**Hand-over after the data-centre visit: short 10 Gb/s links**

The customer links servers to switches in the same or the next rack. They want a passive copper direct attach cable with an SFP+ plug at each end, 200,000 cables a year.

**Use**
- It covers a routed distance of 1.75 m between ports.
- Each host must read the cable's type when it is plugged in.
- Technicians swap it live from the aisle: no tools, a straight pull from behind the cables, no neighbour moved.
- Release takes at most 12 N when new and 20 N when worn and dry.
- A 90 N pull on the cable must neither free the plug nor reach the electrical joints.
- The connector resists insertion with up to 30 N.
- The cabinet door is 90 mm from the cage fronts, and the cable must turn aside within that. Ports sit side by side at 14.25 mm pitch.
- Air is at 0 to 70 °C, dry. RoHS applies. The host must still pass its radiated-emission test.

**Fixed interfaces (SFF-8432, SFF-8431)**
- Plug 13.55 ±0.25 by 8.55 ±0.15 mm, 47.5 mm from stop to nose; the last 10.4 mm is open underneath and 11.9 mm wide inside.
- Cage 14 x 8.95 mm inside.
- Latch post 2.65 long, 2.6 wide, 0.65 mm proud of the underside, its back 45.0 mm from the nose.
- Contact edge 9.2 wide, 1.0 ±0.1 mm thick, 2.25 mm above the underside, 3.2 mm inside the nose; 20 contacts at 0.8 mm pitch.

**Our shop**
We cut, strip, solder, mould, assemble and test cable in house. Regular suppliers cover machining, turning, pressing, casting, sintering, extrusion, plastics, rubber, springs, circuit boards, plating, painting, printing and raw cable.

# The design

The standard fixes the outside of the plug, so the work is inside it. A section of 13.55 x 8.55 mm has to hold a circuit card, two signal pairs and a latch that carries 90 N, and still let a technician open it from behind. I measure x toward the nose from the face that stops on the cage, and z up from the underside.

Three loads matter: 90 N on the cable, which must end in the cage and not in the solder; 30 N of insertion on the card; and up to 20 N on whatever the technician pulls.

**Getting the pairs past the latch**

I buy 24 AWG twinax with two shielded pairs and a 6.5 mm jacket. A 30 AWG cable would be slimmer, but its conductor has half the diameter, and skin-effect loss rises about in proportion. Nothing here amplifies, so I keep the copper.

The latch post sits 2.5 mm ahead of the stop, right under the cable's path. The pairs must cross over the latch, even when it is lifted. Laid flat, the wrapped core would be 5.9 mm wide. With 0.7 mm free each side, a latch 11.2 mm wide would keep only 1.95 mm a side for a spring pocket of 1.8 mm bore, which leaves walls under 0.1 mm. Stood on edge, the core is 3.3 wide and 3.0 high, and each side keeps 3.25 mm. The height adds up: floor 1.0, latch base 1.1, lift 1.2, clearance 0.2 and core 3.0 make 6.5 mm, under a ceiling at 7.05. Ahead of the latch the pairs turn outward and lie flat on the card.

**A latch that a pull cannot open**

A rocker pivoted behind the post is the obvious latch. With its pivot at mid-height, about 4 mm above the post, 90 N makes some 360 N·mm in the opening direction, against springs of a few newtons. I let the latch slide straight up instead, so the load is square to its travel. The floor's opening clears the tooth by 0.1 mm in front and the guides clear the latch by 0.15, so the floor takes the pull first. Shear at the tooth's root is 90 N / 4.5 mm² = 20 MPa. Bending in the latch is the harder case: I estimate 124 MPa against the 132 I allow for zinc.

Two springs of 0.2 mm stainless wire, one each side of the core, keep the tooth out. At 0.53 N/mm, each gives 1.1 N as fitted and 1.7 N lifted.

For release, a slide with 30° ramps needs few parts. But at a dry friction of 0.55 (29°) it takes tan 59° = 1.7 times the latch force. A bell crank does better. The tab pulls 4.8 mm above its pivots and the toes lift about 2.5 mm ahead of them, so the tab feels about half the latch force, plus friction. A swing of 28° gives a 2.5 mm tab stroke and 1.2 mm of lift, which puts the tooth 0.55 mm inside the underside. The toes and the latch's ears meet on a 25° slope that also draws the latch back off the edge it bears on. The crank then stops on the top shell, and further pull draws the plug out.

A finger bail sits at the plug, so fingers would have to reach in among cables and plugs that are 0.55 mm apart. A nylon strap 8.2 x 0.7 mm reaches about 8 mm past the cable's boot instead. At 20 N it carries 20 / 5.7 = 3.5 MPa. A 1.8 mm bead holds it in a 1.2 mm slot, and barbs behind the slot stop it falling out.

**Two shells and a tail**

At 400,000 plugs a year, machining the guides, keys and pivot seats is out, and folded sheet cannot form them. Both shells are hot-chamber zinc castings, nickel over copper, parted at z = 4.1 with 1° of draft. The floor ends where the nose hood begins, so the bottom shell needs no slide for its hood. Latch and lever are zinc castings too.

Screws would add 800,000 small parts a year. Instead the top shell hooks a tongue under the hood, and two 1.8 mm posts of the bottom shell are flared to 2.5 mm in it. At the rear, each shell carries half of a tube 6 mm across with a 4.2 mm bore.

The braid goes over that tube and a brass sleeve is crimped on it. Clamping the jacket alone would rely on plastic that creeps at 70 °C. The crimp covers π × 6.3 × 4.4 = 87 mm², so 90 N at a friction of 0.3 needs 3.4 MPa. The tube backs the crimp, so the pairs inside are not squeezed. The sleeve also hoops the shells together. The pull runs from braid to tail, floor, tooth and cage; the solder is not in that path.

**Card and shielding**

The card is four-layer FR4, 1.0 mm thick. The identity memory is soldered underneath, in a package 0.6 mm high that stays 0.65 mm off the floor. The gold fingers, the traces and the receive capacitors on top still need a board layout, with the standard's contact lengths, so that ground touches first, and 100 Ω from the solder pads to the fingers. The model doesn't have them yet. Two keys at different x let it fit one way only. If one key took all 30 N, it would bear 30 / 0.75 = 40 MPa. An elastomer block moulded at low pressure covers the solder joints. The top shell squeezes it by 0.25 mm, which holds the card on its ledges.

Around a waist 0.3 mm deep sits a band of 0.05 mm spring steel with 18 fingers. Free, they span 15.2 x 9.9 mm, so they press on all four walls of the 14 x 8.95 cage. A 1.2 mm bulkhead closes on the foil-wrapped core and separates the card's room from the latch and the lever's window.

**Behind the cage**

The rear block is 13.7 mm wide, so that it passes between neighbours that sit askew. The elastomer boot ends 45 mm behind the stop, and ten grooves let it bend. If the cable turns at 26 mm, four times its diameter, its outer side is at 45 + 26 + 3.3 = 74 mm.

**Assembly**

1. Slide the sleeves on the cable, strip it, solder the pairs to the cards and mould the blocks over the joints.
2. Drop the latch into the bottom shell and bring the shell up round the card.
3. Set the lever astride the core, then the springs. Swing the top shell shut and flare the posts.
4. Dress the braid over the tail, crimp the sleeve and mould the boot.
5. Snap on the shielding band, thread the tab and apply the labels.

**Check against the brief**

- Route of 1.75 m: met, with 2 m of cable.
- Host reads the type: missed until the card has its contacts. The memory is in place; reading it is then to be tested on hosts.
- 10 Gb/s over 2 m: not shown; loss, reflections and crosstalk must be measured once the board is laid out.
- Live swap by a straight pull: no tools are needed; to be tested with neighbours plugged in, as they can touch. Hot plugging also waits for the card's contacts.
- Release force: to be tested. I estimate 4.5 N greased, and 11 to 13.5 N dry.
- 90 N pull: to be tested. The solder is out of the path, but the latch has only about 6 % in hand. Before release its bending must be worked out at 70 °C, and its base thickened if that falls short.
- 30 N insertion: met at the keys, with 40 MPa of bearing pressure at worst, against the 132 I allow for zinc and about 240 for FR4 on edge; a key's root bends at 30 × 0.5 / 0.33 = 45 MPa.
- Door at 90 mm: 74 mm at a 26 mm bend, but the cable's own limit isn't known yet. It must be ordered for a bend of 41 mm or less.
- Pitch of 14.25 mm: met in the drawn sizes; the fit is still to be tested. Centred plugs are 0.55 mm apart. Each has 0.45 mm of play in its cage, and neighbours that sit askew can touch. With the nose on one wall and the front edge of the waist, 39.1 mm behind it, on the other, the block's rear corner, 18.4 mm further back, leans out 0.225 + 18.4 × 0.45 / 39.1 = 0.44 mm. Two such neighbours, leaning toward a free port, leave 28.5 - 13.7 - 0.88 = 13.92 mm for a 13.7 mm block. Blocks of 13.95 mm would leave only 13.67 mm, which is too little. The narrower block keeps side walls of 1.1 mm, and the lever's pivots, 13.35 mm across, stay inside it. A plug at the standard's lower limit of 13.3 mm would leave only 13.44 mm, so the casting drawing must hold the width to 13.45 mm or more.
- Interfaces: met in the drawn sizes, missed at the 20 contacts until the board is laid out. Draft takes the width from 13.55 at the seam to about 13.4 at top and bottom, inside the tolerance.
- 0 to 70 °C: the cable must be ordered with a jacket rated 75 °C or more; the worn latch is to be tested hot.
- RoHS: open until the suppliers declare their materials. The brass is lead-free, and the solder must be too.
- Emissions: to be tested. The band leaves 5.7 mm open underneath for the latch, and a plug pushed hard to one side may set its fingers. Their stress there must be worked out, and the flare reduced if they yield.
- 200,000 a year: every piece suits volume tooling; not costed.

Three more weak spots. A 90 N side pull puts about 130 MPa in the tail, by estimate, which is at my limit, so its 0.9 mm wall must be thickened. The posts stretch 39 % at the flare and may crack. Cast zinc breaks at about 10 % in tension, so the heads must be smaller or spun under pressure. The lever's bar stands 2.1 mm above the rear block and the free strap rises at 11°, so stacked rows of ports need a trial; if they foul, the bar must be lower.

design.py (build123d, millimetres) builds the pieces and their assembly, and ends with product, the parts list, where each made piece names the folder of its shop programs. Its other words: bodies: what moves as one, the first standing still; joins: how the copies of a body hold; joints: a tree, each at 0 in the pose drawn; flexible: thin and springy; stops: copies that meet at the end of a range; followers: pushed along until they touch; springs: their two ends; cables: drawn only; order: each copy with the way it comes from, and how far; show: about six seconds of the product at work; stands: false if it is held, hung or bolted down; mounted: what a wall, door or bench holds; set: formed after fitting; in_place: wound, tied or threaded where it sits; limbs: a latch, tab or flap that bends as part of its piece; yearly: how many are made in a year; spec: the ratings, loads, sizes and flows of such a product; turn: leaves its place by turning; aside: pushed off its place meanwhile; tools: tool points with their payload.

FILE: design.py
"""SFP+ passive direct attach copper cable, 2 m, with two like plugs.

A plug's own frame: x runs toward the nose from the face that stops on the cage, z rises from its underside.
"""
from math import radians, sqrt, tan

from build123d import *


# Shells; the part that enters the cage is to SFF-8432
WIDTH, HEIGHT, LENGTH = 13.55, 8.55, 47.5
HOOD_X, HOOD_INSIDE = LENGTH - 10.4, 12.05  # open underneath; 11.9 wide at half height
LIP_T, LIP_Z = 0.9, 5.7
SEAM, DRAFT, EDGE_R = 4.1, 1, 0.3
BLOCK_X, BLOCK_W, BLOCK_BOTTOM, BLOCK_TOP = -10, 13.7, -1.4, 9.1  # the rear block, which stays outside
WAIST_L, WAIST_STEP = 8.4, 0.3  # seat of the EMI spring
WAIST_W, WAIST_BOTTOM, WAIST_TOP = WIDTH - 2 * WAIST_STEP, WAIST_STEP, HEIGHT - WAIST_STEP
TOP_END = HOOD_X - 0.15
WINDOW_X, POCKET_Z = -3.3, 7.8  # the window's front and rear edges bound the lever's swing
RECESS_X, RECESS_W = -1.8, 8.7
WALL, ROOM_X, ROOM_W, ROOM_R = 1, -7.95, 11.5, 0.3
ROOF, SEAT_Z, SUMP_Z = HEIGHT - WALL, 7.05, -0.4
BULKHEAD_X0, BULKHEAD_X1 = 7.5, 8.7  # shuts the card's room off from latch and lever
TONGUE_L, TONGUE_W, TONGUE_T, RAMP_L, RAMP_H = 1.1, 9, 0.8, 0.8, 0.4
RIVET_X, RIVET_Y, RIVET_D, BOSS_D, BOSS_Z = 5.8, 4.3, 1.8, 2.6, 6.5
PILLAR_X, LANE_W, RIVET_HOLE, FLARE_D, FLARE_H = 4.3, 5.8, 1.9, 2.5, 0.6
TAIL_X, TAIL_D, TAIL_BORE, TAIL_BARB = -18, 6, 4.2, 6.4  # the tube under the braid, half on each shell
TAIL = ((BLOCK_X - 0.5, TAIL_D), (TAIL_X + 1.2, TAIL_D), (TAIL_X + 1, TAIL_BARB), (TAIL_X + 0.6, TAIL_BARB), (TAIL_X, TAIL_D - 0.4))
PLAY = 0.1  # clearance a side

# Latch; its tooth is the post of SFF-8432
TOOTH_X, TOOTH_L, TOOTH_W, TOOTH_H, TOOTH_LAND, TOOTH_TIP = 2.5, 2.65, 2.6, 0.65, 0.8, 0.8
LATCH_X0, LATCH_X1, LATCH_W, LATCH_TOP = -2.7, 0.3, 11.2, 5.6
BASE_T, BASE_W, CHANNEL_W, LIFT = 1.1, 4, 4.7, 1.2
EAR_X, EAR_W, EAR_SLOPE = -4.05, 2.1, 25  # the slope draws the latch back off its front guides as it is lifted
GUIDE_T, GUIDE_TOP, SADDLE_W, SADDLE_TOP, LAND_W = 1.4, LATCH_TOP + LIFT, 6.4, 4.8, 4.3
SPRING_X, SPRING_Y, SPRING_Z = (LATCH_X0 + LATCH_X1) / 2, (LATCH_W + CHANNEL_W) / 4, 1.9
SPRING_D, SPRING_WIRE, SPRING_L, SPRING_FREE = 1.5, 0.2, SEAT_Z - SPRING_Z, 7.2
SPRING_BORE, SPIGOT_D, SPIGOT_TIP, SPIGOT_H = 1.8, 1, 0.3, 1

# Release lever and pull tab; the tab's arm is twice as long as the toes'
PIVOT_X, PIVOT_D, PIVOT_SPAN, SWING = -5.9, 1.4, 13.35, 28
LEVER_W, BAR_T, BAR_TOP, CHEEK_L = 11.1, 1.6, 11.2, 2.4
SLOT_W, SLOT_H, SLOT_Z, SLOT_FLARE = 8.8, 1.2, 9, SWING + 4
CHEEK_T, BAR_BOTTOM, SOLE_Z = 2.1, 7.2, 2.4
TOE_L, TOE_H, TOE_R, TOE_Z = 3, 1.35, 0.5, SEAM + 0.3  # at the pivots' height, where the toes hardly rub
TAB_L, TAB_W, TAB_T, TAB_R, TAB_RISE = 50.5, 8.2, 0.7, 1.2, 11
BEAD_D, NECK_L, BARB_L, BARB_W = 1.8, 3, 4.2, 9.2
RIDGES, RIDGE_PITCH, RIDGE_H = 3, 2.8, 0.2
MARKS, MARK_X, MARK_PITCH, MARK_D, MARK_DEPTH = 3, -22, 16.3, 3, 0.05  # seats of the ejector pins
STRAP_X = -1  # where the strap leaves its bead

# EMI spring; its fingers press on the walls of a 14 x 8.95 cage
SKIRT_T, SKIRT_R, SKIRT_GAP = 0.05, 0.3, 5.7
HOOK_X, HOOK_L, HOOK_Y, HOOK_H, HOOK_SLOT = 5.4, 2.4, 2.45, 0.65, 0.6  # its ends turn up into the floor
BAND_X0, BAND_X1 = 3.3, WAIST_L - PLAY
FINGER_L, FINGER_FLARE, FINGER_GAP, FINGER_R = 3, 21, 0.25, 0.3
TOP_FINGERS, SIDE_FINGERS, TOP_PITCH, SIDE_PITCH = 6, 4, 2.05, 1.85
UNDER_FINGERS, UNDER_PITCH, UNDER_Y, UNDER_FLARE = 2, 1.55, 4.6, 15  # flatter, as the plug lies on the cage's floor
CORNER_SLOTS, CORNER_SLOT_L = (4.7, 6.4), 0.8

# Paddle card; its edge is to SFF-8431
CARD_X0, CARD_X1, CARD_Z, CARD_T, CARD_W = 20, LENGTH - 3.2, 2.25, 1, 11
CARD_TOP, EDGE_W, SHOULDER_X, CARD_R, EDGE_CHAMFER = CARD_Z + CARD_T, 9.2, 35.5, 0.5, 0.3
KEYS, KEY_D = ((31, 5.5), (28, -5.5)), 1.6  # offset, so that the card fits one way only
LEDGE_W, SILL_Z, LUG_X, CARD_PLAY = 0.8, CARD_Z - 0.2, 23, 0.05
RIB_L, RIB_W, RIB_Y, RIB_XS = 1.6, 0.8, 5.2, (20.8, 34)
RIB_Z = CARD_TOP + 0.1  # clears a card of 1.0 +0.1
POTTING_X0, POTTING_X1, POTTING_W, POTTING_H = 22, 30.2, 9.2, 2.3
PEG_X, PEG_D = 23.2, 1.2
MEMORY_X, MEMORY_L, MEMORY_W, MEMORY_H = 31.5, 3, 2, 0.6  # under the card, clear of the floor
CLAMP_X, CLAMP_W, SQUEEZE = 28.5, 2.3, 0.25  # the top shell presses the potting, and so the card on its ledges

# Cable, sleeve and boot
CABLE_D = 6.5
BRAID_T, PAIR_W, PAIR_H, PAIR_Y, FOIL_T = 0.15, 2.8, 1.5, 2.4, 0.1
CORE_W, CORE_H = 2 * PAIR_H + 3 * FOIL_T, PAIR_W + 2 * FOIL_T  # both pairs on edge, in the overall foil
CORE_Z = WALL + BASE_T + LIFT + 2 * PLAY + CORE_H / 2  # over the lifted latch
JACKET_END, FILLER_END, TWIST_END, FOIL_END, INSULATION_END, WIRE_END = -19, -11, 21, 24.5, 25.5, 29
WIRE_D, WIRE_PITCH, DRAIN_D, DRAIN_Y = 0.5, 1.3, 0.4, 0.5  # 24 AWG
SLEEVE_X0, SLEEVE_X1, SLEEVE_D, SLEEVE_BORE = -22.2, BLOCK_X - 0.2, 8, 7
CRIMP_X0, CRIMP_X1, CRIMP_BORE = TAIL_X + 1.7, -11.9, TAIL_D + 2 * BRAID_T
CRIMP_D = sqrt(CRIMP_BORE**2 + SLEEVE_D**2 - SLEEVE_BORE**2)
BOOT_SECTIONS = ((-11.2, 13.7, 10.4), (-24, 13.1, 10.3), (-45, 10.6, 9.8))  # x, width, height
BOOT_X0, BOOT_X1 = BOOT_SECTIONS[-1][0], BOOT_SECTIONS[0][0]
GROOVES, GROOVE_X, GROOVE_PITCH, GROOVE_W, GROOVE_D, WEB_W = 10, -23.4, 2.13, 1.1, 7.6, 2.8

# Labels
FILM_T, LABEL_X, LABEL_L, LABEL_W, LABEL_R, LABEL_MARGIN = 0.1, 24.6, 18.2, 9.9, 1.5, 0.35
WRAP_L, WRAP_ANGLE = 27, 355

PLUGS = {1: Pos(58.5, -61.5, 8.3) * Rot(Z=-11) * Rot(Y=4) * Rot(X=50), 2: Pos(100.5, 43.5, 4.1) * Rot(Z=-41) * Rot(Y=4) * Rot(X=7)}
LEAD_IN = [(-5, -52, 17.5), (-29, -46, 22), (-53, -36, 25.5), (-80, -19, 26.5), (-101, 4.5, 24.5), (-111.5, 40.5, 19)]
COIL = [
    (-110, 68, 14), (-99.5, 95.5, 9), (-77, 112.5, 7), (-43, 116, 4.5), (-8, 107.5, 3.5), (26, 89.5, 6),
    (51.5, 53.5, 11.5), (66, 22, 12.5), (69, -12.5, 17), (60.5, -32, 18.5), (42.5, -45.5, 17), (25, -48, 14),
    (-0.5, -41.5, 9), (-28.5, -35.5, 5), (-54, -29, 5), (-79, -16.5, 5.5), (-98, 5.5, 4), (-103.5, 28, 3.5),
    (-99, 56, 5), (-79, 80, 5.5), (-46.5, 89, 5.5), (-13.5, 81.5, 3.5), (19, 65, 5), (46, 40, 5.5),
    (61.5, 16, 4), (66, -9, 3.5), (58, -27, 3.5), (40, -39, 3.5), (14.5, -44.5, 3.5), (-13, -46, 4),
    (-41, -45.5, 7.5), (-68.5, -40, 11), (-89.5, -26.5, 13.5), (-102, -5.5, 13), (-103, 17, 11), (-96, 41, 10),
    (-81.5, 61.5, 11), (-56.5, 76.5, 12), (-27, 80.5, 11.5), (5, 78, 9.5), (35.5, 67.5, 4.5), (58, 46, 3.5),
    (71, 18.5, 5), (71.5, -9, 7.5), (61, -29.5, 10), (42, -43, 10), (20, -50.5, 6.5), (-6, -49.5, 11),
    (-30.5, -46.5, 14), (-54.5, -40.5, 15.5), (-76.5, -28, 17), (-95, -2.5, 18), (-96.5, 33, 18.5)]
LEAD_OUT = [(-86, 59, 17.5), (-69.5, 82, 15), (-46, 96.5, 12.5), (-15.5, 101.5, 11), (20, 96, 12), (47.5, 85, 11.5)]
STRAIGHTS = [Edge.make_line(LEAD_IN[-1], COIL[0]), Edge.make_line(COIL[-1], LEAD_OUT[0])]

SIDES = (1, -1)
SLOPE = tan(radians(DRAFT))
RIVETS = [(RIVET_X, side * RIVET_Y) for side in SIDES]
SPRINGS = [(SPRING_X, side * SPRING_Y) for side in SIDES]
TAB_PLACE = Pos(PIVOT_X + BAR_T + BEAD_D / 2 - PLAY, 0, SLOT_Z - PLAY) * Rot(Y=TAB_RISE)


def at(k, x, y, z):
    """A point of plug k."""
    return (PLUGS[k] * Pos(x, y, z)).position


def way(k, x, y, z):
    """A direction of plug k."""
    return at(k, x, y, z) - at(k, 0, 0, 0)


def pad(x0, x1, width, z0, z1, r=0, y=0):
    """A drafted block that narrows from z0 toward z1, where its edges are rounded by r."""
    rise = Vector(0, 0, z1 - z0)
    base = Face.make_rect(x1 - x0, width, Plane(((x0 + x1) / 2, y, z0), (1, 0, 0), rise))
    block = Solid.extrude_taper(base, rise, DRAFT)
    return block.fillet(r, block.faces().sort_by(Axis((0, 0, 0), rise))[-1].edges()) if r else block


def peg(x, y, d, z0, z1):
    """A drafted pin that narrows from z0 toward z1."""
    return Solid.make_cone(d / 2, d / 2 - SLOPE * abs(z1 - z0), abs(z1 - z0), Plane((x, y, z0), z_dir=(0, 0, z1 - z0)))


def rod(d, x0, x1):
    """A cylinder on the cable's axis."""
    return Solid.make_cylinder(d / 2, x1 - x0, Plane((x0, 0, SEAM), z_dir=(1, 0, 0)))


def turned(stations):
    """A round body on the cable's axis, through stations (x, diameter)."""
    with BuildPart(mode=Mode.PRIVATE) as body:
        with BuildSketch(Plane.XY.offset(SEAM)):
            Polygon((stations[0][0], 0), *[(x, d / 2) for x, d in stations], (stations[-1][0], 0), align=None)
        revolve(axis=Axis((0, 0, SEAM), (1, 0, 0)))
    return body.part


def barrel(d, waist):
    """A cylinder as long as the sleeve, with one waist ahead of the tail's barb and one on the jacket."""
    return turned([(SLEEVE_X1, d), (CRIMP_X1 + 0.5, d), (CRIMP_X1, waist), (CRIMP_X0, waist), (CRIMP_X0 - 0.5, d),
                   (JACKET_END, d), (JACKET_END - 0.5, waist), (SLEEVE_X0, waist)])


def tail(keep):
    """One shell's half of the tube that the braid is crimped on."""
    return turned([(BLOCK_X + 1, TAIL_D + 1), (BLOCK_X, TAIL_D + 1), *TAIL]).solid().split(Plane.XY.offset(SEAM), keep)


def seam_bores():
    """The cable's way in and the seats of the lever's pivots, half in each shell."""
    pivots = Solid.make_cylinder(PIVOT_D / 2 + PLAY, BLOCK_W + 2, Plane((PIVOT_X, -BLOCK_W / 2 - 1, SEAM), z_dir=(0, 1, 0)))
    return [rod(TAIL_BORE, TAIL_X - 1, ROOM_X + 0.5), pivots]


def core_channel(side):
    """The seat of the foil-wrapped core, in the saddle and the bulkhead."""
    return pad(PIVOT_X, BULKHEAD_X1 + 1, CORE_W + PLAY / 2, SEAM - side, CORE_Z + side * CORE_H / 2, ROOM_R)


def hood_room():
    """The room for the host's connector, with the mouth under the nose's lip."""
    return [pad(HOOD_X, LENGTH - LIP_T, HOOD_INSIDE, 0, ROOF), pad(HOOD_X, LENGTH + 1, HOOD_INSIDE, 0, LIP_Z)]


def lever_window():
    return pad(ROOM_X, WINDOW_X, ROOM_W, SEAM, BLOCK_TOP)


def latch_channel():
    return pad(LATCH_X0 - 1, TOOTH_X + TOOTH_L + 1, CHANNEL_W, LATCH_TOP, WALL + BASE_T)


def instep(x):
    """A point of the sloping top of the lever's toes, x ahead of the pivots."""
    return x, TOE_Z - (TOE_L - x) * tan(radians(EAR_SLOPE))


def tab_slot():
    """The lever's slot. Its roof rises to the rear, so that the strap stays straight as the lever swings."""
    with BuildPart(mode=Mode.PRIVATE) as slot:
        with BuildSketch(Plane.XZ):
            with Locations((PIVOT_X, SLOT_Z - SLOT_H / 2)):
                Polygon((0, 0), (BAR_T, 0), (BAR_T, SLOT_H), (0, SLOT_H + BAR_T * tan(radians(SLOT_FLARE))), align=None)
        extrude(amount=SLOT_W / 2, both=True)
    return slot.part


def flare(x, y):
    """A rivet post's head, and the countersink that it fills."""
    return Solid.make_cone(RIVET_D / 2, FLARE_D / 2, FLARE_H, Plane((x, y, WAIST_TOP - FLARE_H)))


def make_bottom_shell(flared=True):
    with BuildPart() as shell:
        add(pad(BLOCK_X, 0, BLOCK_W, SEAM, BLOCK_BOTTOM, EDGE_R))
        add(pad(-1, WAIST_L + 1, WAIST_W, SEAM, WAIST_BOTTOM, EDGE_R))
        add(pad(WAIST_L, LENGTH, WIDTH, SEAM, 0, EDGE_R))
        add(pad(-1, WAIST_L + 1, LAND_W, WALL, 0))  # land for the cage's tongue
        add(pad(HOOD_X + SLOPE * SEAM, LENGTH, WIDTH, SEAM, HEIGHT, EDGE_R))
        add(tail(Keep.BOTTOM))
        add(hood_room(), mode=Mode.SUBTRACT)
        with BuildSketch(Plane.XZ):  # lead-in of the floor
            with Locations((HOOD_X, 0)):
                Polygon((-RAMP_L, 0), (PLAY, 0), (PLAY, RAMP_H), align=None)
        extrude(amount=HOOD_INSIDE / 2 - PLAY, both=True, mode=Mode.SUBTRACT)
        # Troughs either side of the bulkhead; they leave the latch's front guides, the rivet pillars and the card's ledges
        front = LATCH_X1 - SLOPE * (LATCH_TOP - SEAM) + 1.5 * PLAY  # a pull bears on the tooth's opening first
        for x0, x1, width in ((WINDOW_X - 1, front, ROOM_W), (LATCH_X0, BULKHEAD_X0, LANE_W), (front + GUIDE_T, PILLAR_X, ROOM_W),
                              (BULKHEAD_X1, CARD_X0, ROOM_W), (CARD_X0 - 1, HOOD_X - WALL, CARD_W - 2 * LEDGE_W)):
            add(pad(x0, x1, width, SEAM, WALL, ROOM_R), mode=Mode.SUBTRACT)
        add(pad(CARD_X0 - 1, HOOD_X - WALL, ROOM_W, SEAM, CARD_Z), mode=Mode.SUBTRACT)
        # The guides rise as high as the latch, so that it cannot cock; lugs and keys locate the card
        for side in SIDES:
            add(pad(front, front + GUIDE_T, BOSS_D, SEAM, GUIDE_TOP, y=side * RIVET_Y))
            add(pad(LUG_X - RIB_L / 2, LUG_X + RIB_L / 2, RIB_W, CARD_Z, SEAM, y=side * ((CARD_W + RIB_W) / 2 + CARD_PLAY)))
        add([peg(x, y, KEY_D - 2 * CARD_PLAY, CARD_Z, SEAM) for x, y in KEYS])
        # Sump under the lever, and the saddle that carries the core and guides the latch from behind
        rear = LATCH_X0 + SLOPE * (LATCH_TOP - SUMP_Z) - PLAY
        add(pad(ROOM_X, rear - GUIDE_T / 2, ROOM_W, SEAM, SUMP_Z, ROOM_R), mode=Mode.SUBTRACT)
        add(pad(rear - GUIDE_T, rear, SADDLE_W, SUMP_Z, SADDLE_TOP))
        # Gate that guides the card's edge, seats in the seam, and openings for the EMI spring's hooks and the tooth
        add(pad(SHOULDER_X, HOOD_X + 1, EDGE_W + 3 * CARD_PLAY, SEAM, SILL_Z), mode=Mode.SUBTRACT)
        add([*seam_bores(), core_channel(-1)], mode=Mode.SUBTRACT)
        with Locations(*[(HOOK_X, side * HOOK_Y, WALL / 2) for side in SIDES]):
            Box(HOOK_L + 2 * PLAY, HOOK_SLOT, 2 * WALL, mode=Mode.SUBTRACT)
        with Locations((TOOTH_X + (TOOTH_L - PLAY) / 2, 0, WALL / 2)):
            Box(TOOTH_L + 3 * PLAY, TOOTH_W + 2 * PLAY, WALL, mode=Mode.SUBTRACT)
        chamfer(shell.edges(Select.LAST).group_by(Axis.Z)[-1], 0.2)
        # Rivet posts, cast straight and flared once the top shell is on
        for x, y in RIVETS:
            add(peg(x, y, BOSS_D, SEAM, BOSS_Z))
            head = flare(x, y)
            with BuildSketch(Plane.XY.offset(BOSS_Z)) as post:
                with Locations((x, y)):
                    Circle(RIVET_D / 2)
            extrude(amount=WAIST_TOP - FLARE_H - BOSS_Z + (0 if flared else head.volume / post.sketch.area))
            if flared:
                add(head)
    return shell.part


def make_top_shell():
    with BuildPart() as shell:
        add(pad(BLOCK_X, 0, BLOCK_W, SEAM, BLOCK_TOP, EDGE_R))
        add(pad(-1, WAIST_L + 1, WAIST_W, SEAM, WAIST_TOP, EDGE_R))
        add(pad(WAIST_L, TOP_END, WIDTH, SEAM, HEIGHT, EDGE_R))
        add(tail(Keep.TOP))
        # Tongue that hooks under the hood
        with BuildSketch(Plane.XZ):
            root, tip, top = TOP_END - 0.5, TOP_END + TONGUE_L, ROOF - PLAY / 2
            Polygon((root, SEAM), (TOP_END, SEAM), (TOP_END + 0.1, top - TONGUE_T - 0.4), (tip, top - TONGUE_T), (tip, top), (root, top), align=None)
        extrude(amount=TONGUE_W / 2, both=True)
        # Rooms, lower over the latch and parted by the bulkhead
        for x0, x1 in ((LATCH_X1 + 1, BULKHEAD_X0), (BULKHEAD_X1, TOP_END - WALL)):
            add(pad(x0, x1, ROOM_W, SEAM, ROOF, ROOM_R), mode=Mode.SUBTRACT)
        add(pad(ROOM_X, LATCH_X1 + 2, ROOM_W, SEAM, SEAT_Z), mode=Mode.SUBTRACT)
        add([*seam_bores(), core_channel(1)], mode=Mode.SUBTRACT)
        # Window for the lever, pocket for the tab, recesses for its bead and for the label
        add(lever_window(), mode=Mode.SUBTRACT)
        add(pad(BLOCK_X - 1, PIVOT_X, ROOM_W - 0.2, BLOCK_TOP, POCKET_Z), mode=Mode.SUBTRACT)
        add(pad(PIVOT_X, RECESS_X, RECESS_W, BLOCK_TOP, POCKET_Z), mode=Mode.SUBTRACT)
        with BuildSketch(Plane.XY.offset(HEIGHT)):
            with Locations((LABEL_X, 0)):
                RectangleRounded(LABEL_L + 2 * LABEL_MARGIN, LABEL_W + 2 * LABEL_MARGIN, 0.5)
        extrude(amount=-FILM_T - PLAY, mode=Mode.SUBTRACT)
        # Ribs over the card, clamps on its potting, pointed spring spigots and rivet seats
        for x in RIB_XS:
            for side in SIDES:
                add(pad(x - RIB_L / 2, x + RIB_L / 2, RIB_W + 0.4, ROOF, SEAM, y=side * (RIB_Y + 0.1)))
                add(pad(x - RIB_L / 2 + 0.1, x + RIB_L / 2 - 0.1, RIB_W, SEAM, RIB_Z, y=side * RIB_Y))
        for side in SIDES:
            add(pad(CLAMP_X - RIB_L / 2, CLAMP_X + RIB_L / 2, CLAMP_W, ROOF, CARD_TOP + POTTING_H - SQUEEZE, y=side * (ROOM_W - CLAMP_W + 0.3) / 2))
        with Locations(*[(x, y, SEAT_Z - SPIGOT_H / 2) for x, y in SPRINGS]):
            Cone(SPIGOT_TIP / 2, SPIGOT_D / 2, SPIGOT_H)
        add([pad(PILLAR_X, BULKHEAD_X0 + 0.3, BOSS_D + 0.6, ROOF, BOSS_Z + PLAY, y=y) for x, y in RIVETS])
        with Locations(*RIVETS):
            Hole(RIVET_HOLE / 2)
        add([flare(x, y) for x, y in RIVETS], mode=Mode.SUBTRACT)
    return shell.part

def make_latch():
    """Two spring towers either side of the pairs, with ears for the lever, and a tooth that stands through the shell's floor"""
    with BuildPart() as latch:
        add([pad(EAR_X, LATCH_X0 + 0.3, EAR_W, LATCH_TOP, SOLE_Z, y=side * (LATCH_W - EAR_W) / 2) for side in SIDES])
        with BuildSketch(Plane.XZ):
            with Locations((PIVOT_X, PLAY / 2)):
                Polygon((0, 0), (2 * TOE_L, 0), instep(2 * TOE_L), instep(0), align=None)
        extrude(amount=LATCH_W, both=True, mode=Mode.SUBTRACT)
        add(pad(LATCH_X0, LATCH_X1, LATCH_W, LATCH_TOP, WALL, EDGE_R))
        add(latch_channel(), mode=Mode.SUBTRACT)
        add([peg(x, y, SPRING_BORE, LATCH_TOP, SPRING_Z) for x, y in SPRINGS], mode=Mode.SUBTRACT)
        add(pad(SPRING_X, TOOTH_X + TOOTH_L + 0.5, BASE_W, WALL + BASE_T, WALL))
        with Locations((TOOTH_X + TOOTH_L / 2, 0, WALL / 2)):
            Box(TOOTH_L, TOOTH_W, WALL)
        with BuildSketch():
            with Locations((TOOTH_X, 0)):
                Polygon((0, -TOOTH_W / 2), (TOOTH_L, -TOOTH_TIP / 2), (TOOTH_L, TOOTH_TIP / 2), (0, TOOTH_W / 2), align=None)
        extrude(amount=-TOOTH_H)
        # Lead-in of 19 degrees for the cage's tongue
        with BuildSketch(Plane.XZ):
            with Locations((TOOTH_X, 0)):
                Polygon((TOOTH_LAND, -TOOTH_H), (TOOTH_L, -TOOTH_H), (TOOTH_L, 0), align=None)
        extrude(amount=TOOTH_W, both=True, mode=Mode.SUBTRACT)
    return latch.part


def make_lever():
    """A bell crank astride the pairs: the tab pulls its bar back and its toes lift the latch."""
    back = Plane.YZ.offset(PIVOT_X)
    with BuildPart() as lever:
        with BuildSketch(back):
            with Locations(*[(side * (LEVER_W - CHEEK_T) / 2, SOLE_Z) for side in SIDES]):
                Rectangle(CHEEK_T, BLOCK_TOP - SOLE_Z, align=(Align.CENTER, Align.MIN))
        extrude(amount=TOE_L, taper=DRAFT)
        with BuildSketch(Plane.XZ) as profile:
            with Locations((PIVOT_X, 0)):
                Polygon((0, SOLE_Z), (TOE_L, TOE_Z - TOE_H), instep(TOE_L), instep(BAR_T), (BAR_T, BAR_BOTTOM - 0.2),
                        (CHEEK_L, BAR_BOTTOM + 0.2), (CHEEK_L, BLOCK_TOP), (0, BLOCK_TOP), align=None)
            fillet(profile.vertices().group_by(Axis.X)[-1], TOE_R)
            fillet(profile.vertices().group_by(Axis.X)[1], 0.2)
        extrude(amount=LEVER_W, both=True, mode=Mode.INTERSECT)
        with BuildSketch(back):
            with Locations((0, BAR_BOTTOM)):
                Rectangle(LEVER_W, BAR_TOP - BAR_BOTTOM, align=(Align.CENTER, Align.MIN))
        extrude(amount=BAR_T, taper=DRAFT)
        fillet(lever.edges().filter_by(Axis.Y).sort_by(Axis.Z)[-2], 1)
        add(tab_slot(), mode=Mode.SUBTRACT)
        with Locations((PIVOT_X + BAR_T, 0, POCKET_Z)):  # room for the bead
            Box(CHEEK_L, SLOT_W, BAR_TOP, align=(Align.MIN, Align.CENTER, Align.MIN), mode=Mode.SUBTRACT)
        inner = LEVER_W / 2 - CHEEK_T + 0.1
        for side in SIDES:
            with BuildSketch(Plane.XZ.offset(side * inner)):
                with Locations((PIVOT_X, SEAM)):
                    Circle(PIVOT_D / 2)
            extrude(amount=side * (PIVOT_SPAN / 2 - inner))
    return lever.part


def make_pull_tab():
    """A strap with a round bead, which rocks in the mouth of the lever's slot, and two barbs behind the slot."""
    with BuildPart() as tab:
        with BuildSketch(Plane.XY.offset(-TAB_T / 2)) as plan:
            Rectangle(TAB_L, TAB_W, align=(Align.MAX, Align.CENTER))
            fillet(plan.vertices().group_by(Axis.X)[0], TAB_R)
            Polygon((-NECK_L, -BARB_W / 2), (-NECK_L, BARB_W / 2), (-NECK_L - BARB_L, TAB_W / 2), (-NECK_L - BARB_L, -TAB_W / 2), align=None)
        extrude(amount=TAB_T)
        with BuildSketch(Plane.XZ):
            Circle(BEAD_D / 2)
            with Locations(*[((i + 1) * RIDGE_PITCH - TAB_L, TAB_T / 2) for i in range(RIDGES)]):
                Polygon((TAB_R - RIDGE_PITCH, 0), (0, 0), (-0.1, RIDGE_H), align=None)
        extrude(amount=TAB_W / 2, both=True)
        with BuildSketch(Plane.XY.offset(TAB_T / 2)):
            with Locations((MARK_X, 0)):
                with GridLocations(MARK_PITCH, 0, MARKS, 1):
                    Circle(MARK_D / 2)
        extrude(amount=-MARK_DEPTH, mode=Mode.SUBTRACT)
    return tab.part


def make_emi_spring():
    """A band that snaps round the waist and hooks into the floor beside the tooth, with fingers that flare toward the rear block."""
    middle, high = (WAIST_TOP + WAIST_BOTTOM) / 2, WAIST_TOP - WAIST_BOTTOM
    rows = [(Pos(Z=WAIST_TOP), TOP_FINGERS, TOP_PITCH, FINGER_FLARE)]
    for side in SIDES:
        rows.append((Pos(0, side * WAIST_W / 2, middle) * Rot(X=-side * 90), SIDE_FINGERS, SIDE_PITCH, FINGER_FLARE))
        rows.append((Pos(0, side * UNDER_Y, WAIST_BOTTOM) * Rot(X=180), UNDER_FINGERS, UNDER_PITCH, UNDER_FLARE))
    with BuildPart() as skirt:
        with BuildSketch(Plane.YZ.offset(BAND_X0)):
            with Locations((0, middle)):
                RectangleRounded(WAIST_W + 2 * SKIRT_T, high + 2 * SKIRT_T, SKIRT_R + SKIRT_T)
                RectangleRounded(WAIST_W, high, SKIRT_R, mode=Mode.SUBTRACT)
            Rectangle(SKIRT_GAP, high, mode=Mode.SUBTRACT)
        extrude(amount=BAND_X1 - BAND_X0)
        with BuildSketch(Plane.YZ.offset(HOOK_X)):
            with Locations((HOOK_Y + SKIRT_GAP / 2, middle)):
                RectangleRounded(SKIRT_GAP + 2 * SKIRT_T, high + 2 * SKIRT_T, SKIRT_R + SKIRT_T)
                RectangleRounded(SKIRT_GAP, high, SKIRT_R, mode=Mode.SUBTRACT)
            Rectangle(SKIRT_GAP, 2 * (WAIST_BOTTOM + HOOK_H), mode=Mode.INTERSECT)
            mirror(about=Plane.YZ)
        extrude(amount=HOOK_L / 2, both=True)
        with Locations(*[(x, side * (WAIST_W / 2 + SKIRT_T), z) for x in CORNER_SLOTS for side in SIDES for z in (WAIST_TOP + SKIRT_T, WAIST_BOTTOM - SKIRT_T)]):
            Box(CORNER_SLOT_L, 2 * (SKIRT_R + SKIRT_T), 2 * (SKIRT_R + SKIRT_T), mode=Mode.SUBTRACT)
        for place, count, pitch, angle in rows:
            with BuildPart(mode=Mode.PRIVATE) as finger:
                with BuildSketch(Plane.YZ.offset(BAND_X0)):
                    Rectangle(pitch - FINGER_GAP, SKIRT_T, align=(Align.CENTER, Align.MIN))
                revolve(axis=Axis((BAND_X0, 0, SKIRT_T + SKIRT_R), (0, 1, 0)), revolution_arc=angle)
                extrude(finger.faces().sort_by(Axis.X)[0], FINGER_L)
                fillet(finger.faces().sort_by(Axis.X)[0].edges().sort_by(SortBy.LENGTH)[:2], FINGER_R)
            with Locations(place):
                with GridLocations(0, pitch, 1, count):
                    add(finger.part)
    return skirt.part


def card_outline():
    with BuildSketch() as outline:
        with Locations((CARD_X0, 0)):
            Rectangle(SHOULDER_X - CARD_X0, CARD_W, align=(Align.MIN, Align.CENTER))
            Rectangle(CARD_X1 - CARD_X0, EDGE_W, align=(Align.MIN, Align.CENTER))
        fillet([v for v in outline.vertices() if v.X < CARD_X1 - 1 and (v.X < SHOULDER_X - 1 or abs(v.Y) < CARD_W / 2 - 0.1)], CARD_R)
        chamfer(outline.vertices().group_by(Axis.X)[-1], EDGE_CHAMFER)
        with Locations(*KEYS):
            Circle(KEY_D / 2, mode=Mode.SUBTRACT)
    return outline.sketch


def make_card():
    """The paddle card, with the identity memory soldered underneath"""
    with BuildPart() as card:
        extrude(card_outline(), CARD_T)
        with Locations((PEG_X, 0)):
            Hole(PEG_D / 2)
        with Locations((MEMORY_X, 0, -MEMORY_H / 2)):
            Box(MEMORY_L, MEMORY_W, MEMORY_H)
    return card.part


def make_potting():
    """Hot melt, moulded over the pairs' ends and their solder joints and keyed through the card"""
    with BuildPart() as potting:
        add(pad(POTTING_X0, POTTING_X1, POTTING_W, CARD_TOP, CARD_TOP + POTTING_H, EDGE_R))
        with Locations((PEG_X, 0, CARD_Z + CARD_T / 2)):
            Cylinder(PEG_D / 2, CARD_T)
        add([pair_end(side) for side in SIDES], mode=Mode.SUBTRACT)
    return potting.part


def make_sleeve(crimped=True):
    """Crimps the braid on the shells' tail, hoops both shells together there, and grips the jacket lightly"""
    with BuildPart() as sleeve:
        add(barrel(SLEEVE_D, CRIMP_D if crimped else SLEEVE_D))
        add(barrel(SLEEVE_BORE, CRIMP_BORE if crimped else SLEEVE_BORE), mode=Mode.SUBTRACT)
    return sleeve.part


def make_braid():
    """The cable's braid, from the jacket's end, opened out and dressed over the shells' tail"""
    inside = [*TAIL, (JACKET_END + 0.3, TAIL_BORE), (JACKET_END, TAIL_BORE)]
    with BuildPart() as braid:
        add(turned([(x, d + 2 * BRAID_T) for x, d in inside]))
        add(turned(inside), mode=Mode.SUBTRACT)
    return braid.part


def make_boot():
    """An oval cone with grooves that are bridged in turn at the sides and at top and bottom."""
    with BuildPart() as boot:
        for x, wide, high in BOOT_SECTIONS:
            with BuildSketch(Plane.YZ.offset(x)):
                with Locations((0, SEAM)):
                    Ellipse(wide / 2, high / 2)
        loft()
        fillet(boot.edges().group_by(Axis.X)[0] + boot.edges().group_by(Axis.X)[-1], 0.5)
        for i in range(GROOVES):
            x = GROOVE_X - i * GROOVE_PITCH
            with BuildPart(mode=Mode.SUBTRACT):
                with BuildSketch(Plane.XZ):
                    with Locations((x, SEAM)):
                        near, far = GROOVE_W / 2, GROOVE_W / 2 + SLOPE * HEIGHT
                        Polygon((near, 0), (far, HEIGHT), (-far, HEIGHT), (-near, 0), (-far, -HEIGHT), (far, -HEIGHT), align=None)
                extrude(amount=WIDTH, both=True)
                add(rod(GROOVE_D, x - 1, x + 1), mode=Mode.SUBTRACT)
                with Locations(Pos(x, 0, SEAM) * Rot(X=90 * i)):
                    Box(2, 3 * WIDTH, WEB_W, mode=Mode.SUBTRACT)
        add([rod(CABLE_D, BOOT_X0, SLEEVE_X0), barrel(SLEEVE_D, CRIMP_D)], mode=Mode.SUBTRACT)
    return boot.part


def cable_run():
    """Points and directions of the cable, from sleeve to sleeve."""
    start, end = (Edge.make_line(at(k, a, 0, SEAM), at(k, b, 0, SEAM)) for k, a, b in ((1, SLEEVE_X0, BOOT_X0), (2, BOOT_X0, SLEEVE_X0)))
    curves = ([start @ 1, *LEAD_IN], COIL, [*LEAD_OUT, end @ 0])
    run = [["frame", start @ 0, start % 0]]
    for points, before, after in zip(curves, (start, *STRAIGHTS), (*STRAIGHTS, end)):
        curve = Edge.make_spline(points, [before % 1, after % 0], scale=False)
        run += [["frame", point, curve.tangent_at(Vector(point))] for point in points]
    return run + [["frame", end @ 1, end % 1]]


def s_bend(start, end):
    """Stations along a gentle bend from start to end, each an x and further sizes that change with it."""
    for t in (i / 8 for i in range(9)):
        yield start[0] + (end[0] - start[0]) * t, *[a + (b - a) * t * t * (3 - 2 * t) for a, b in zip(start[1:], end[1:])]


def pair_end(side):
    """A pair where it lies on the card: foil, insulation, and the bare conductors and drain wire on their pads."""
    y, z = side * PAIR_Y, CARD_TOP + PAIR_H / 2
    wires = [(WIRE_D, INSULATION_END, y + offset * WIRE_PITCH / 2, y + offset * WIRE_PITCH / 2) for offset in SIDES]
    drain = (DRAIN_D, FOIL_END - 1, y - side * (PAIR_W / 2 - DRAIN_D), side * DRAIN_Y)
    with BuildPart(mode=Mode.PRIVATE) as pair:
        for x0, x1, skin in ((TWIST_END, FOIL_END, 0), (FOIL_END, INSULATION_END, FOIL_T)):
            with BuildSketch(Plane.YZ.offset(x0)):
                with Locations((y, z)):
                    SlotOverall(PAIR_W - 2 * skin, PAIR_H - 2 * skin)
            extrude(amount=x1 - x0)
        for d, x0, y0, y1 in (*wires, drain):
            on_pad = CARD_TOP + d / 2 - 0.02
            for x, across, high in ((x0, y0, z), (INSULATION_END + 1.4, y1, on_pad), (WIRE_END, y1, on_pad)):
                with BuildSketch(Plane.YZ.offset(x)):
                    with Locations((across, high)):
                        Circle(d / 2)
            loft(ruled=True)
    return pair.part


def make_cable_end():
    """The stripped end. The overall foil stays on up to the bulkhead; there both pairs turn outward to lie flat"""
    with BuildPart() as end:
        add([rod(CRIMP_BORE, SLEEVE_X0, JACKET_END), rod(TAIL_BORE, JACKET_END, FILLER_END)])
        for x, z in s_bend((FILLER_END, SEAM), (WINDOW_X, CORE_Z)):
            with BuildSketch(Plane.YZ.offset(x)):
                with Locations((0, z)):
                    RectangleRounded(CORE_W, CORE_H, PAIR_H / 2 + FOIL_T)
        loft()
        extrude(end.faces().sort_by(Axis.X)[-1], BULKHEAD_X1 - WINDOW_X)
        for side in SIDES:
            for x, y, z, turn in s_bend((BULKHEAD_X1, (PAIR_H + FOIL_T) / 2, CORE_Z, 90), (TWIST_END, PAIR_Y, CARD_TOP + PAIR_H / 2, 0)):
                with BuildSketch(Plane.YZ.offset(x)):
                    with Locations((side * y, z)):
                        SlotOverall(PAIR_W, PAIR_H, rotation=side * turn)
            loft()
            add(pair_end(side))
    return end.part


def make_spring():
    with BuildPart() as spring:
        with BuildSketch():
            Circle(SPRING_D / 2)
            Circle(SPRING_D / 2 - SPRING_WIRE, mode=Mode.SUBTRACT)
        extrude(amount=SPRING_L)
    return spring.part


def make_plug_label():
    with BuildPart() as label:
        with BuildSketch():
            RectangleRounded(LABEL_L, LABEL_W, LABEL_R)
        extrude(amount=FILM_T)
    return label.part


def make_cable_label():
    with BuildPart() as label:
        with BuildSketch(Plane.XZ):
            with Locations((CABLE_D / 2, 0)):
                Rectangle(FILM_T, WRAP_L, align=(Align.MIN, Align.CENTER))
        revolve(revolution_arc=WRAP_ANGLE)
    return label.part


if __name__ == "__main__":
    plugs = PLUGS.values()
    bottom, top, latch, lever, tab = make_bottom_shell(), make_top_shell(), make_latch(), make_lever(), make_pull_tab()
    skirt, card, potting, braid, sleeve, boot = make_emi_spring(), make_card(), make_potting(), make_braid(), make_sleeve(), make_boot()
    cable_end, spring, plug_label, cable_label = make_cable_end(), make_spring(), make_plug_label(), make_cable_label()
    assembly = Compound(children=[
        *[plug * cable_end for plug in plugs],  # Cable end
        *[plug * braid for plug in plugs],  # Braid
        *[plug * sleeve for plug in plugs],  # Crimp sleeve
        *[plug * boot for plug in plugs],  # Boot
        *[plug * Pos(Z=CARD_Z) * card for plug in plugs],  # Paddle card
        *[plug * potting for plug in plugs],  # Potting
        *[plug * bottom for plug in plugs],  # Bottom shell
        *[plug * latch for plug in plugs],  # Latch
        *[plug * lever for plug in plugs],  # Release lever
        *[plug * Pos(x, y, SPRING_Z) * spring for plug in plugs for x, y in SPRINGS],  # Latch spring
        *[plug * top for plug in plugs],  # Top shell
        *[plug * skirt for plug in plugs],  # EMI spring
        *[plug * TAB_PLACE * tab for plug in plugs],  # Pull tab
        *[plug * Pos(LABEL_X, 0, HEIGHT - FILM_T - PLAY) * plug_label for plug in plugs],  # Plug label
        *[Plane(line @ 0.5, (line % 0).cross(Vector(1, 0, 0)), line % 0).location * cable_label for line in STRAIGHTS],  # Cable label
    ])

# The ends face opposite ways, so one plug's transmit pair is the other's receive pair, and the upper wire is the minus at both
TWINAX = "twinax cable 2 pairs 24 AWG 100 ohm 30 V, 2 m"
ZINC = {"material": "zinc", "finish": "nickel"}

product = {
    "name": "SFP+ passive direct attach copper cable",
    "yearly": 200000,
    "pieces": {
        "Cable end": {"bought": TWINAX, "material": "copper", "finish": "tin", "grams": 2},
        "Braid": {"bought": "tinned copper braid 38 AWG, the twinax cable's own", "material": "copper", "finish": "tin", "flexible": True},
        "Crimp sleeve": {"folder": "crimp_sleeve", "material": "brass C260", "finish": "nickel", "set": True},
        "Boot": {"folder": "boot", "material": "TPE", "finish": "black plastic"},
        "Paddle card": {"folder": "paddle_card", "material": "FR4", "finish": "green plastic"},
        "Potting": {"folder": "potting", "material": "TPE", "finish": "amber plastic"},
        "Bottom shell": {"folder": "bottom_shell", **ZINC, "set": True},
        "Top shell": {"folder": "top_shell", **ZINC},
        "Latch": {"folder": "latch", **ZINC},
        "Release lever": {"folder": "release_lever", **ZINC},
        "Latch spring": {"folder": "latch_spring", "material": "stainless steel 304", "finish": "stainless steel"},
        "EMI spring": {"folder": "emi_spring", "material": "stainless spring steel 301", "finish": "stainless steel", "flexible": True},
        "Pull tab": {"folder": "pull_tab", "material": "PA6", "finish": "white plastic", "flexible": True},
        "Plug label": {"folder": "plug_label", "material": "PET", "finish": "white plastic", "flexible": True},
        "Cable label": {"bought": "adhesive wrap-round label 27 x 20", "material": "PET", "finish": "white plastic", "flexible": True},
    },
    "bodies": {"frame": ["Bottom shell-1", "Bottom shell-2"],
               **{f"lever {k}": [f"Release lever-{k}", f"Pull tab-{k}"] for k in PLUGS},
               **{f"latch {k}": [f"Latch-{k}"] for k in PLUGS}},
    "joins": [join for k in PLUGS for join in (
        [f"Crimp sleeve-{k}", f"Braid-{k}", "crimp"],  # on the tail of both shells
        [f"Crimp sleeve-{k}", f"Cable end-{k}", "crimp"],  # the jacket
        [f"Boot-{k}", f"Crimp sleeve-{k}", "overmould"],  # and over the jacket
        [f"Cable end-{k}", f"Paddle card-{k}", "solder"],  # conductors and drain wires
        [f"Potting-{k}", f"Paddle card-{k}", "overmould"],
        [f"Bottom shell-{k}", f"Top shell-{k}", "stake"],
        [f"EMI spring-{k}", f"Bottom shell-{k}", "snap"],  # round both shells
        [f"Pull tab-{k}", f"Release lever-{k}", "snap"],
        [f"Plug label-{k}", f"Top shell-{k}", "glue"])],
    "joints": [joint for k in PLUGS for joint in (
        {"name": f"release {k}", "type": "hinge", "on": "frame", "moves": f"lever {k}",
         "at": at(k, PIVOT_X, 0, SEAM), "axis": way(k, 0, -1, 0), "range": [0, SWING]},
        {"name": f"tooth {k}", "type": "slide", "on": "frame", "moves": f"latch {k}",
         "at": at(k, SPRING_X, 0, SEAM), "axis": way(k, 0, 0, 1), "range": [0, LIFT]})],  # the lever's stop ends the lift
    "stops": [stop for k in PLUGS for stop in (
        {"joint": f"release {k}", "at": SWING, "between": [f"Release lever-{k}", f"Top shell-{k}"]},
        {"joint": f"tooth {k}", "at": 0, "between": [f"Latch-{k}", f"Bottom shell-{k}"]})],
    "limbs": [{"name": f"strap {k}", "of": f"Pull tab-{k}", "box": [[-TAB_L - 1, -BARB_W, -1], [STRAP_X, BARB_W, 1]],
               "at": (PLUGS[k] * TAB_PLACE * Pos(X=STRAP_X)).position, "axis": way(k, 0, 1, 0), "range": [0, 30]} for k in PLUGS],
    "followers": [follower for k in PLUGS for follower in (
        {"joint": f"tooth {k}", "between": [f"Latch-{k}", f"Release lever-{k}"], "toward": -1},
        {"joint": f"strap {k}", "between": [f"strap {k}", f"Boot-{k}"], "toward": -1})],
    "springs": [{"copy": f"Latch spring-{2 * k - 1 + i}", "from": [f"latch {k}", at(k, x, y, SPRING_Z)], "to": ["frame", at(k, x, y, SEAT_Z)]}
                for k in PLUGS for i, (x, y) in enumerate(SPRINGS)],
    "cables": [{"d": CABLE_D, "finish": "black plastic", "through": cable_run()}],

    "order": [{"put": ["Cable end-1", "Cable end-2"]}] + [step for k in PLUGS for step in (
        {"put": [f"Paddle card-{k}"], "from": way(k, 0, 0, -1), "travel": 10},  # reflowed before; the wires go on open pads by hot bar
        {"put": [f"Potting-{k}"], "in_place": "poured"},  # injected at low pressure
        {"group": f"base {k}", "steps": [{"put": [f"Bottom shell-{k}"]},
                                         {"put": [f"Latch-{k}"], "from": way(k, 0, 0, 1), "travel": 12}]},  # with a film of grease
        {"put": [f"@base {k}"], "path": [way(k, 0, 0, -3.9), way(k, 7.5, 0, 0), way(k, 0, 0, -8)]},
        {"put": [f"Release lever-{k}"], "path": [way(k, 0, 0, 0.85), way(k, -1.3, 0, 0), way(k, 0, 0, 12)],
         "aside": {f"Latch-{k}": way(k, 0, 0, LIFT)}},
        {"put": [f"Latch spring-{2 * k - 1}", f"Latch spring-{2 * k}"], "from": way(k, 0, 0, 1), "travel": 10},
        {"put": [f"Top shell-{k}"], "turn": {"at": at(k, HOOD_X, 0, ROOF - TONGUE_T), "axis": way(k, 0, 1, 0), "angle": 9},
         "path": [way(k, -1.3, 0, 0), way(k, 0, 0, 10)]},
        {"put": [f"Braid-{k}"], "in_place": "opened"},  # pushed back until the shells are shut
        {"put": [f"Crimp sleeve-{k}"], "from": way(k, -1, 0, 0), "travel": 15},  # it has waited on the jacket since the cable was cut
        {"put": [f"Boot-{k}"], "in_place": "poured"},  # injected round sleeve and jacket
        {"put": [f"EMI spring-{k}"], "from": way(k, 0, 0, 1), "travel": 12},
        {"put": [f"Pull tab-{k}"], "in_place": "threaded"},  # tail first, until the barbs pass the slot
        {"put": [f"Plug label-{k}"], "from": way(k, 0, 0, 1), "travel": 10},
        {"put": [f"Cable label-{k}"], "in_place": "wound"})],
    "show": [{"move": {"release 1": SWING}, "seconds": 1.5}, {"move": {"release 1": 0}, "seconds": 1.5},
             {"move": {"release 2": SWING}, "seconds": 1.5}, {"move": {"release 2": 0}, "seconds": 1.5}],
    "stands": False, "mounted": ["Bottom shell-1", "Bottom shell-2"],
    "spec": {
        "mates": [["Bottom shell-1", "SFP module"], ["Bottom shell-2", "SFP module"]],
        "swap": {"pull": way(1, -1, 0, 0), "grip": "Pull tab-1", "release": "release 1", "tools": False},
        "work": [{"drive": f"release {k}", "by": "finger", "out": f"tooth {k}", "travel": TOOTH_H} for k in PLUGS],
        "loads": [{"on": "Latch-1", "newtons": 90, "way": way(1, 1, 0, 0), "at": at(1, TOOTH_X, 0, -TOOTH_H / 2)},  # retention
                  {"on": "Crimp sleeve-1", "newtons": 90, "way": way(1, -1, 0, 0)},  # pull on the cable
                  {"on": "Pull tab-1", "newtons": 20, "way": way(1, -1, 0, tan(radians(TAB_RISE)))},  # withdrawal
                  {"on": "Paddle card-1", "newtons": 30, "way": way(1, -1, 0, 0)}],  # insertion
        "volts": 3.3, "watts": 0.03,
    },
}
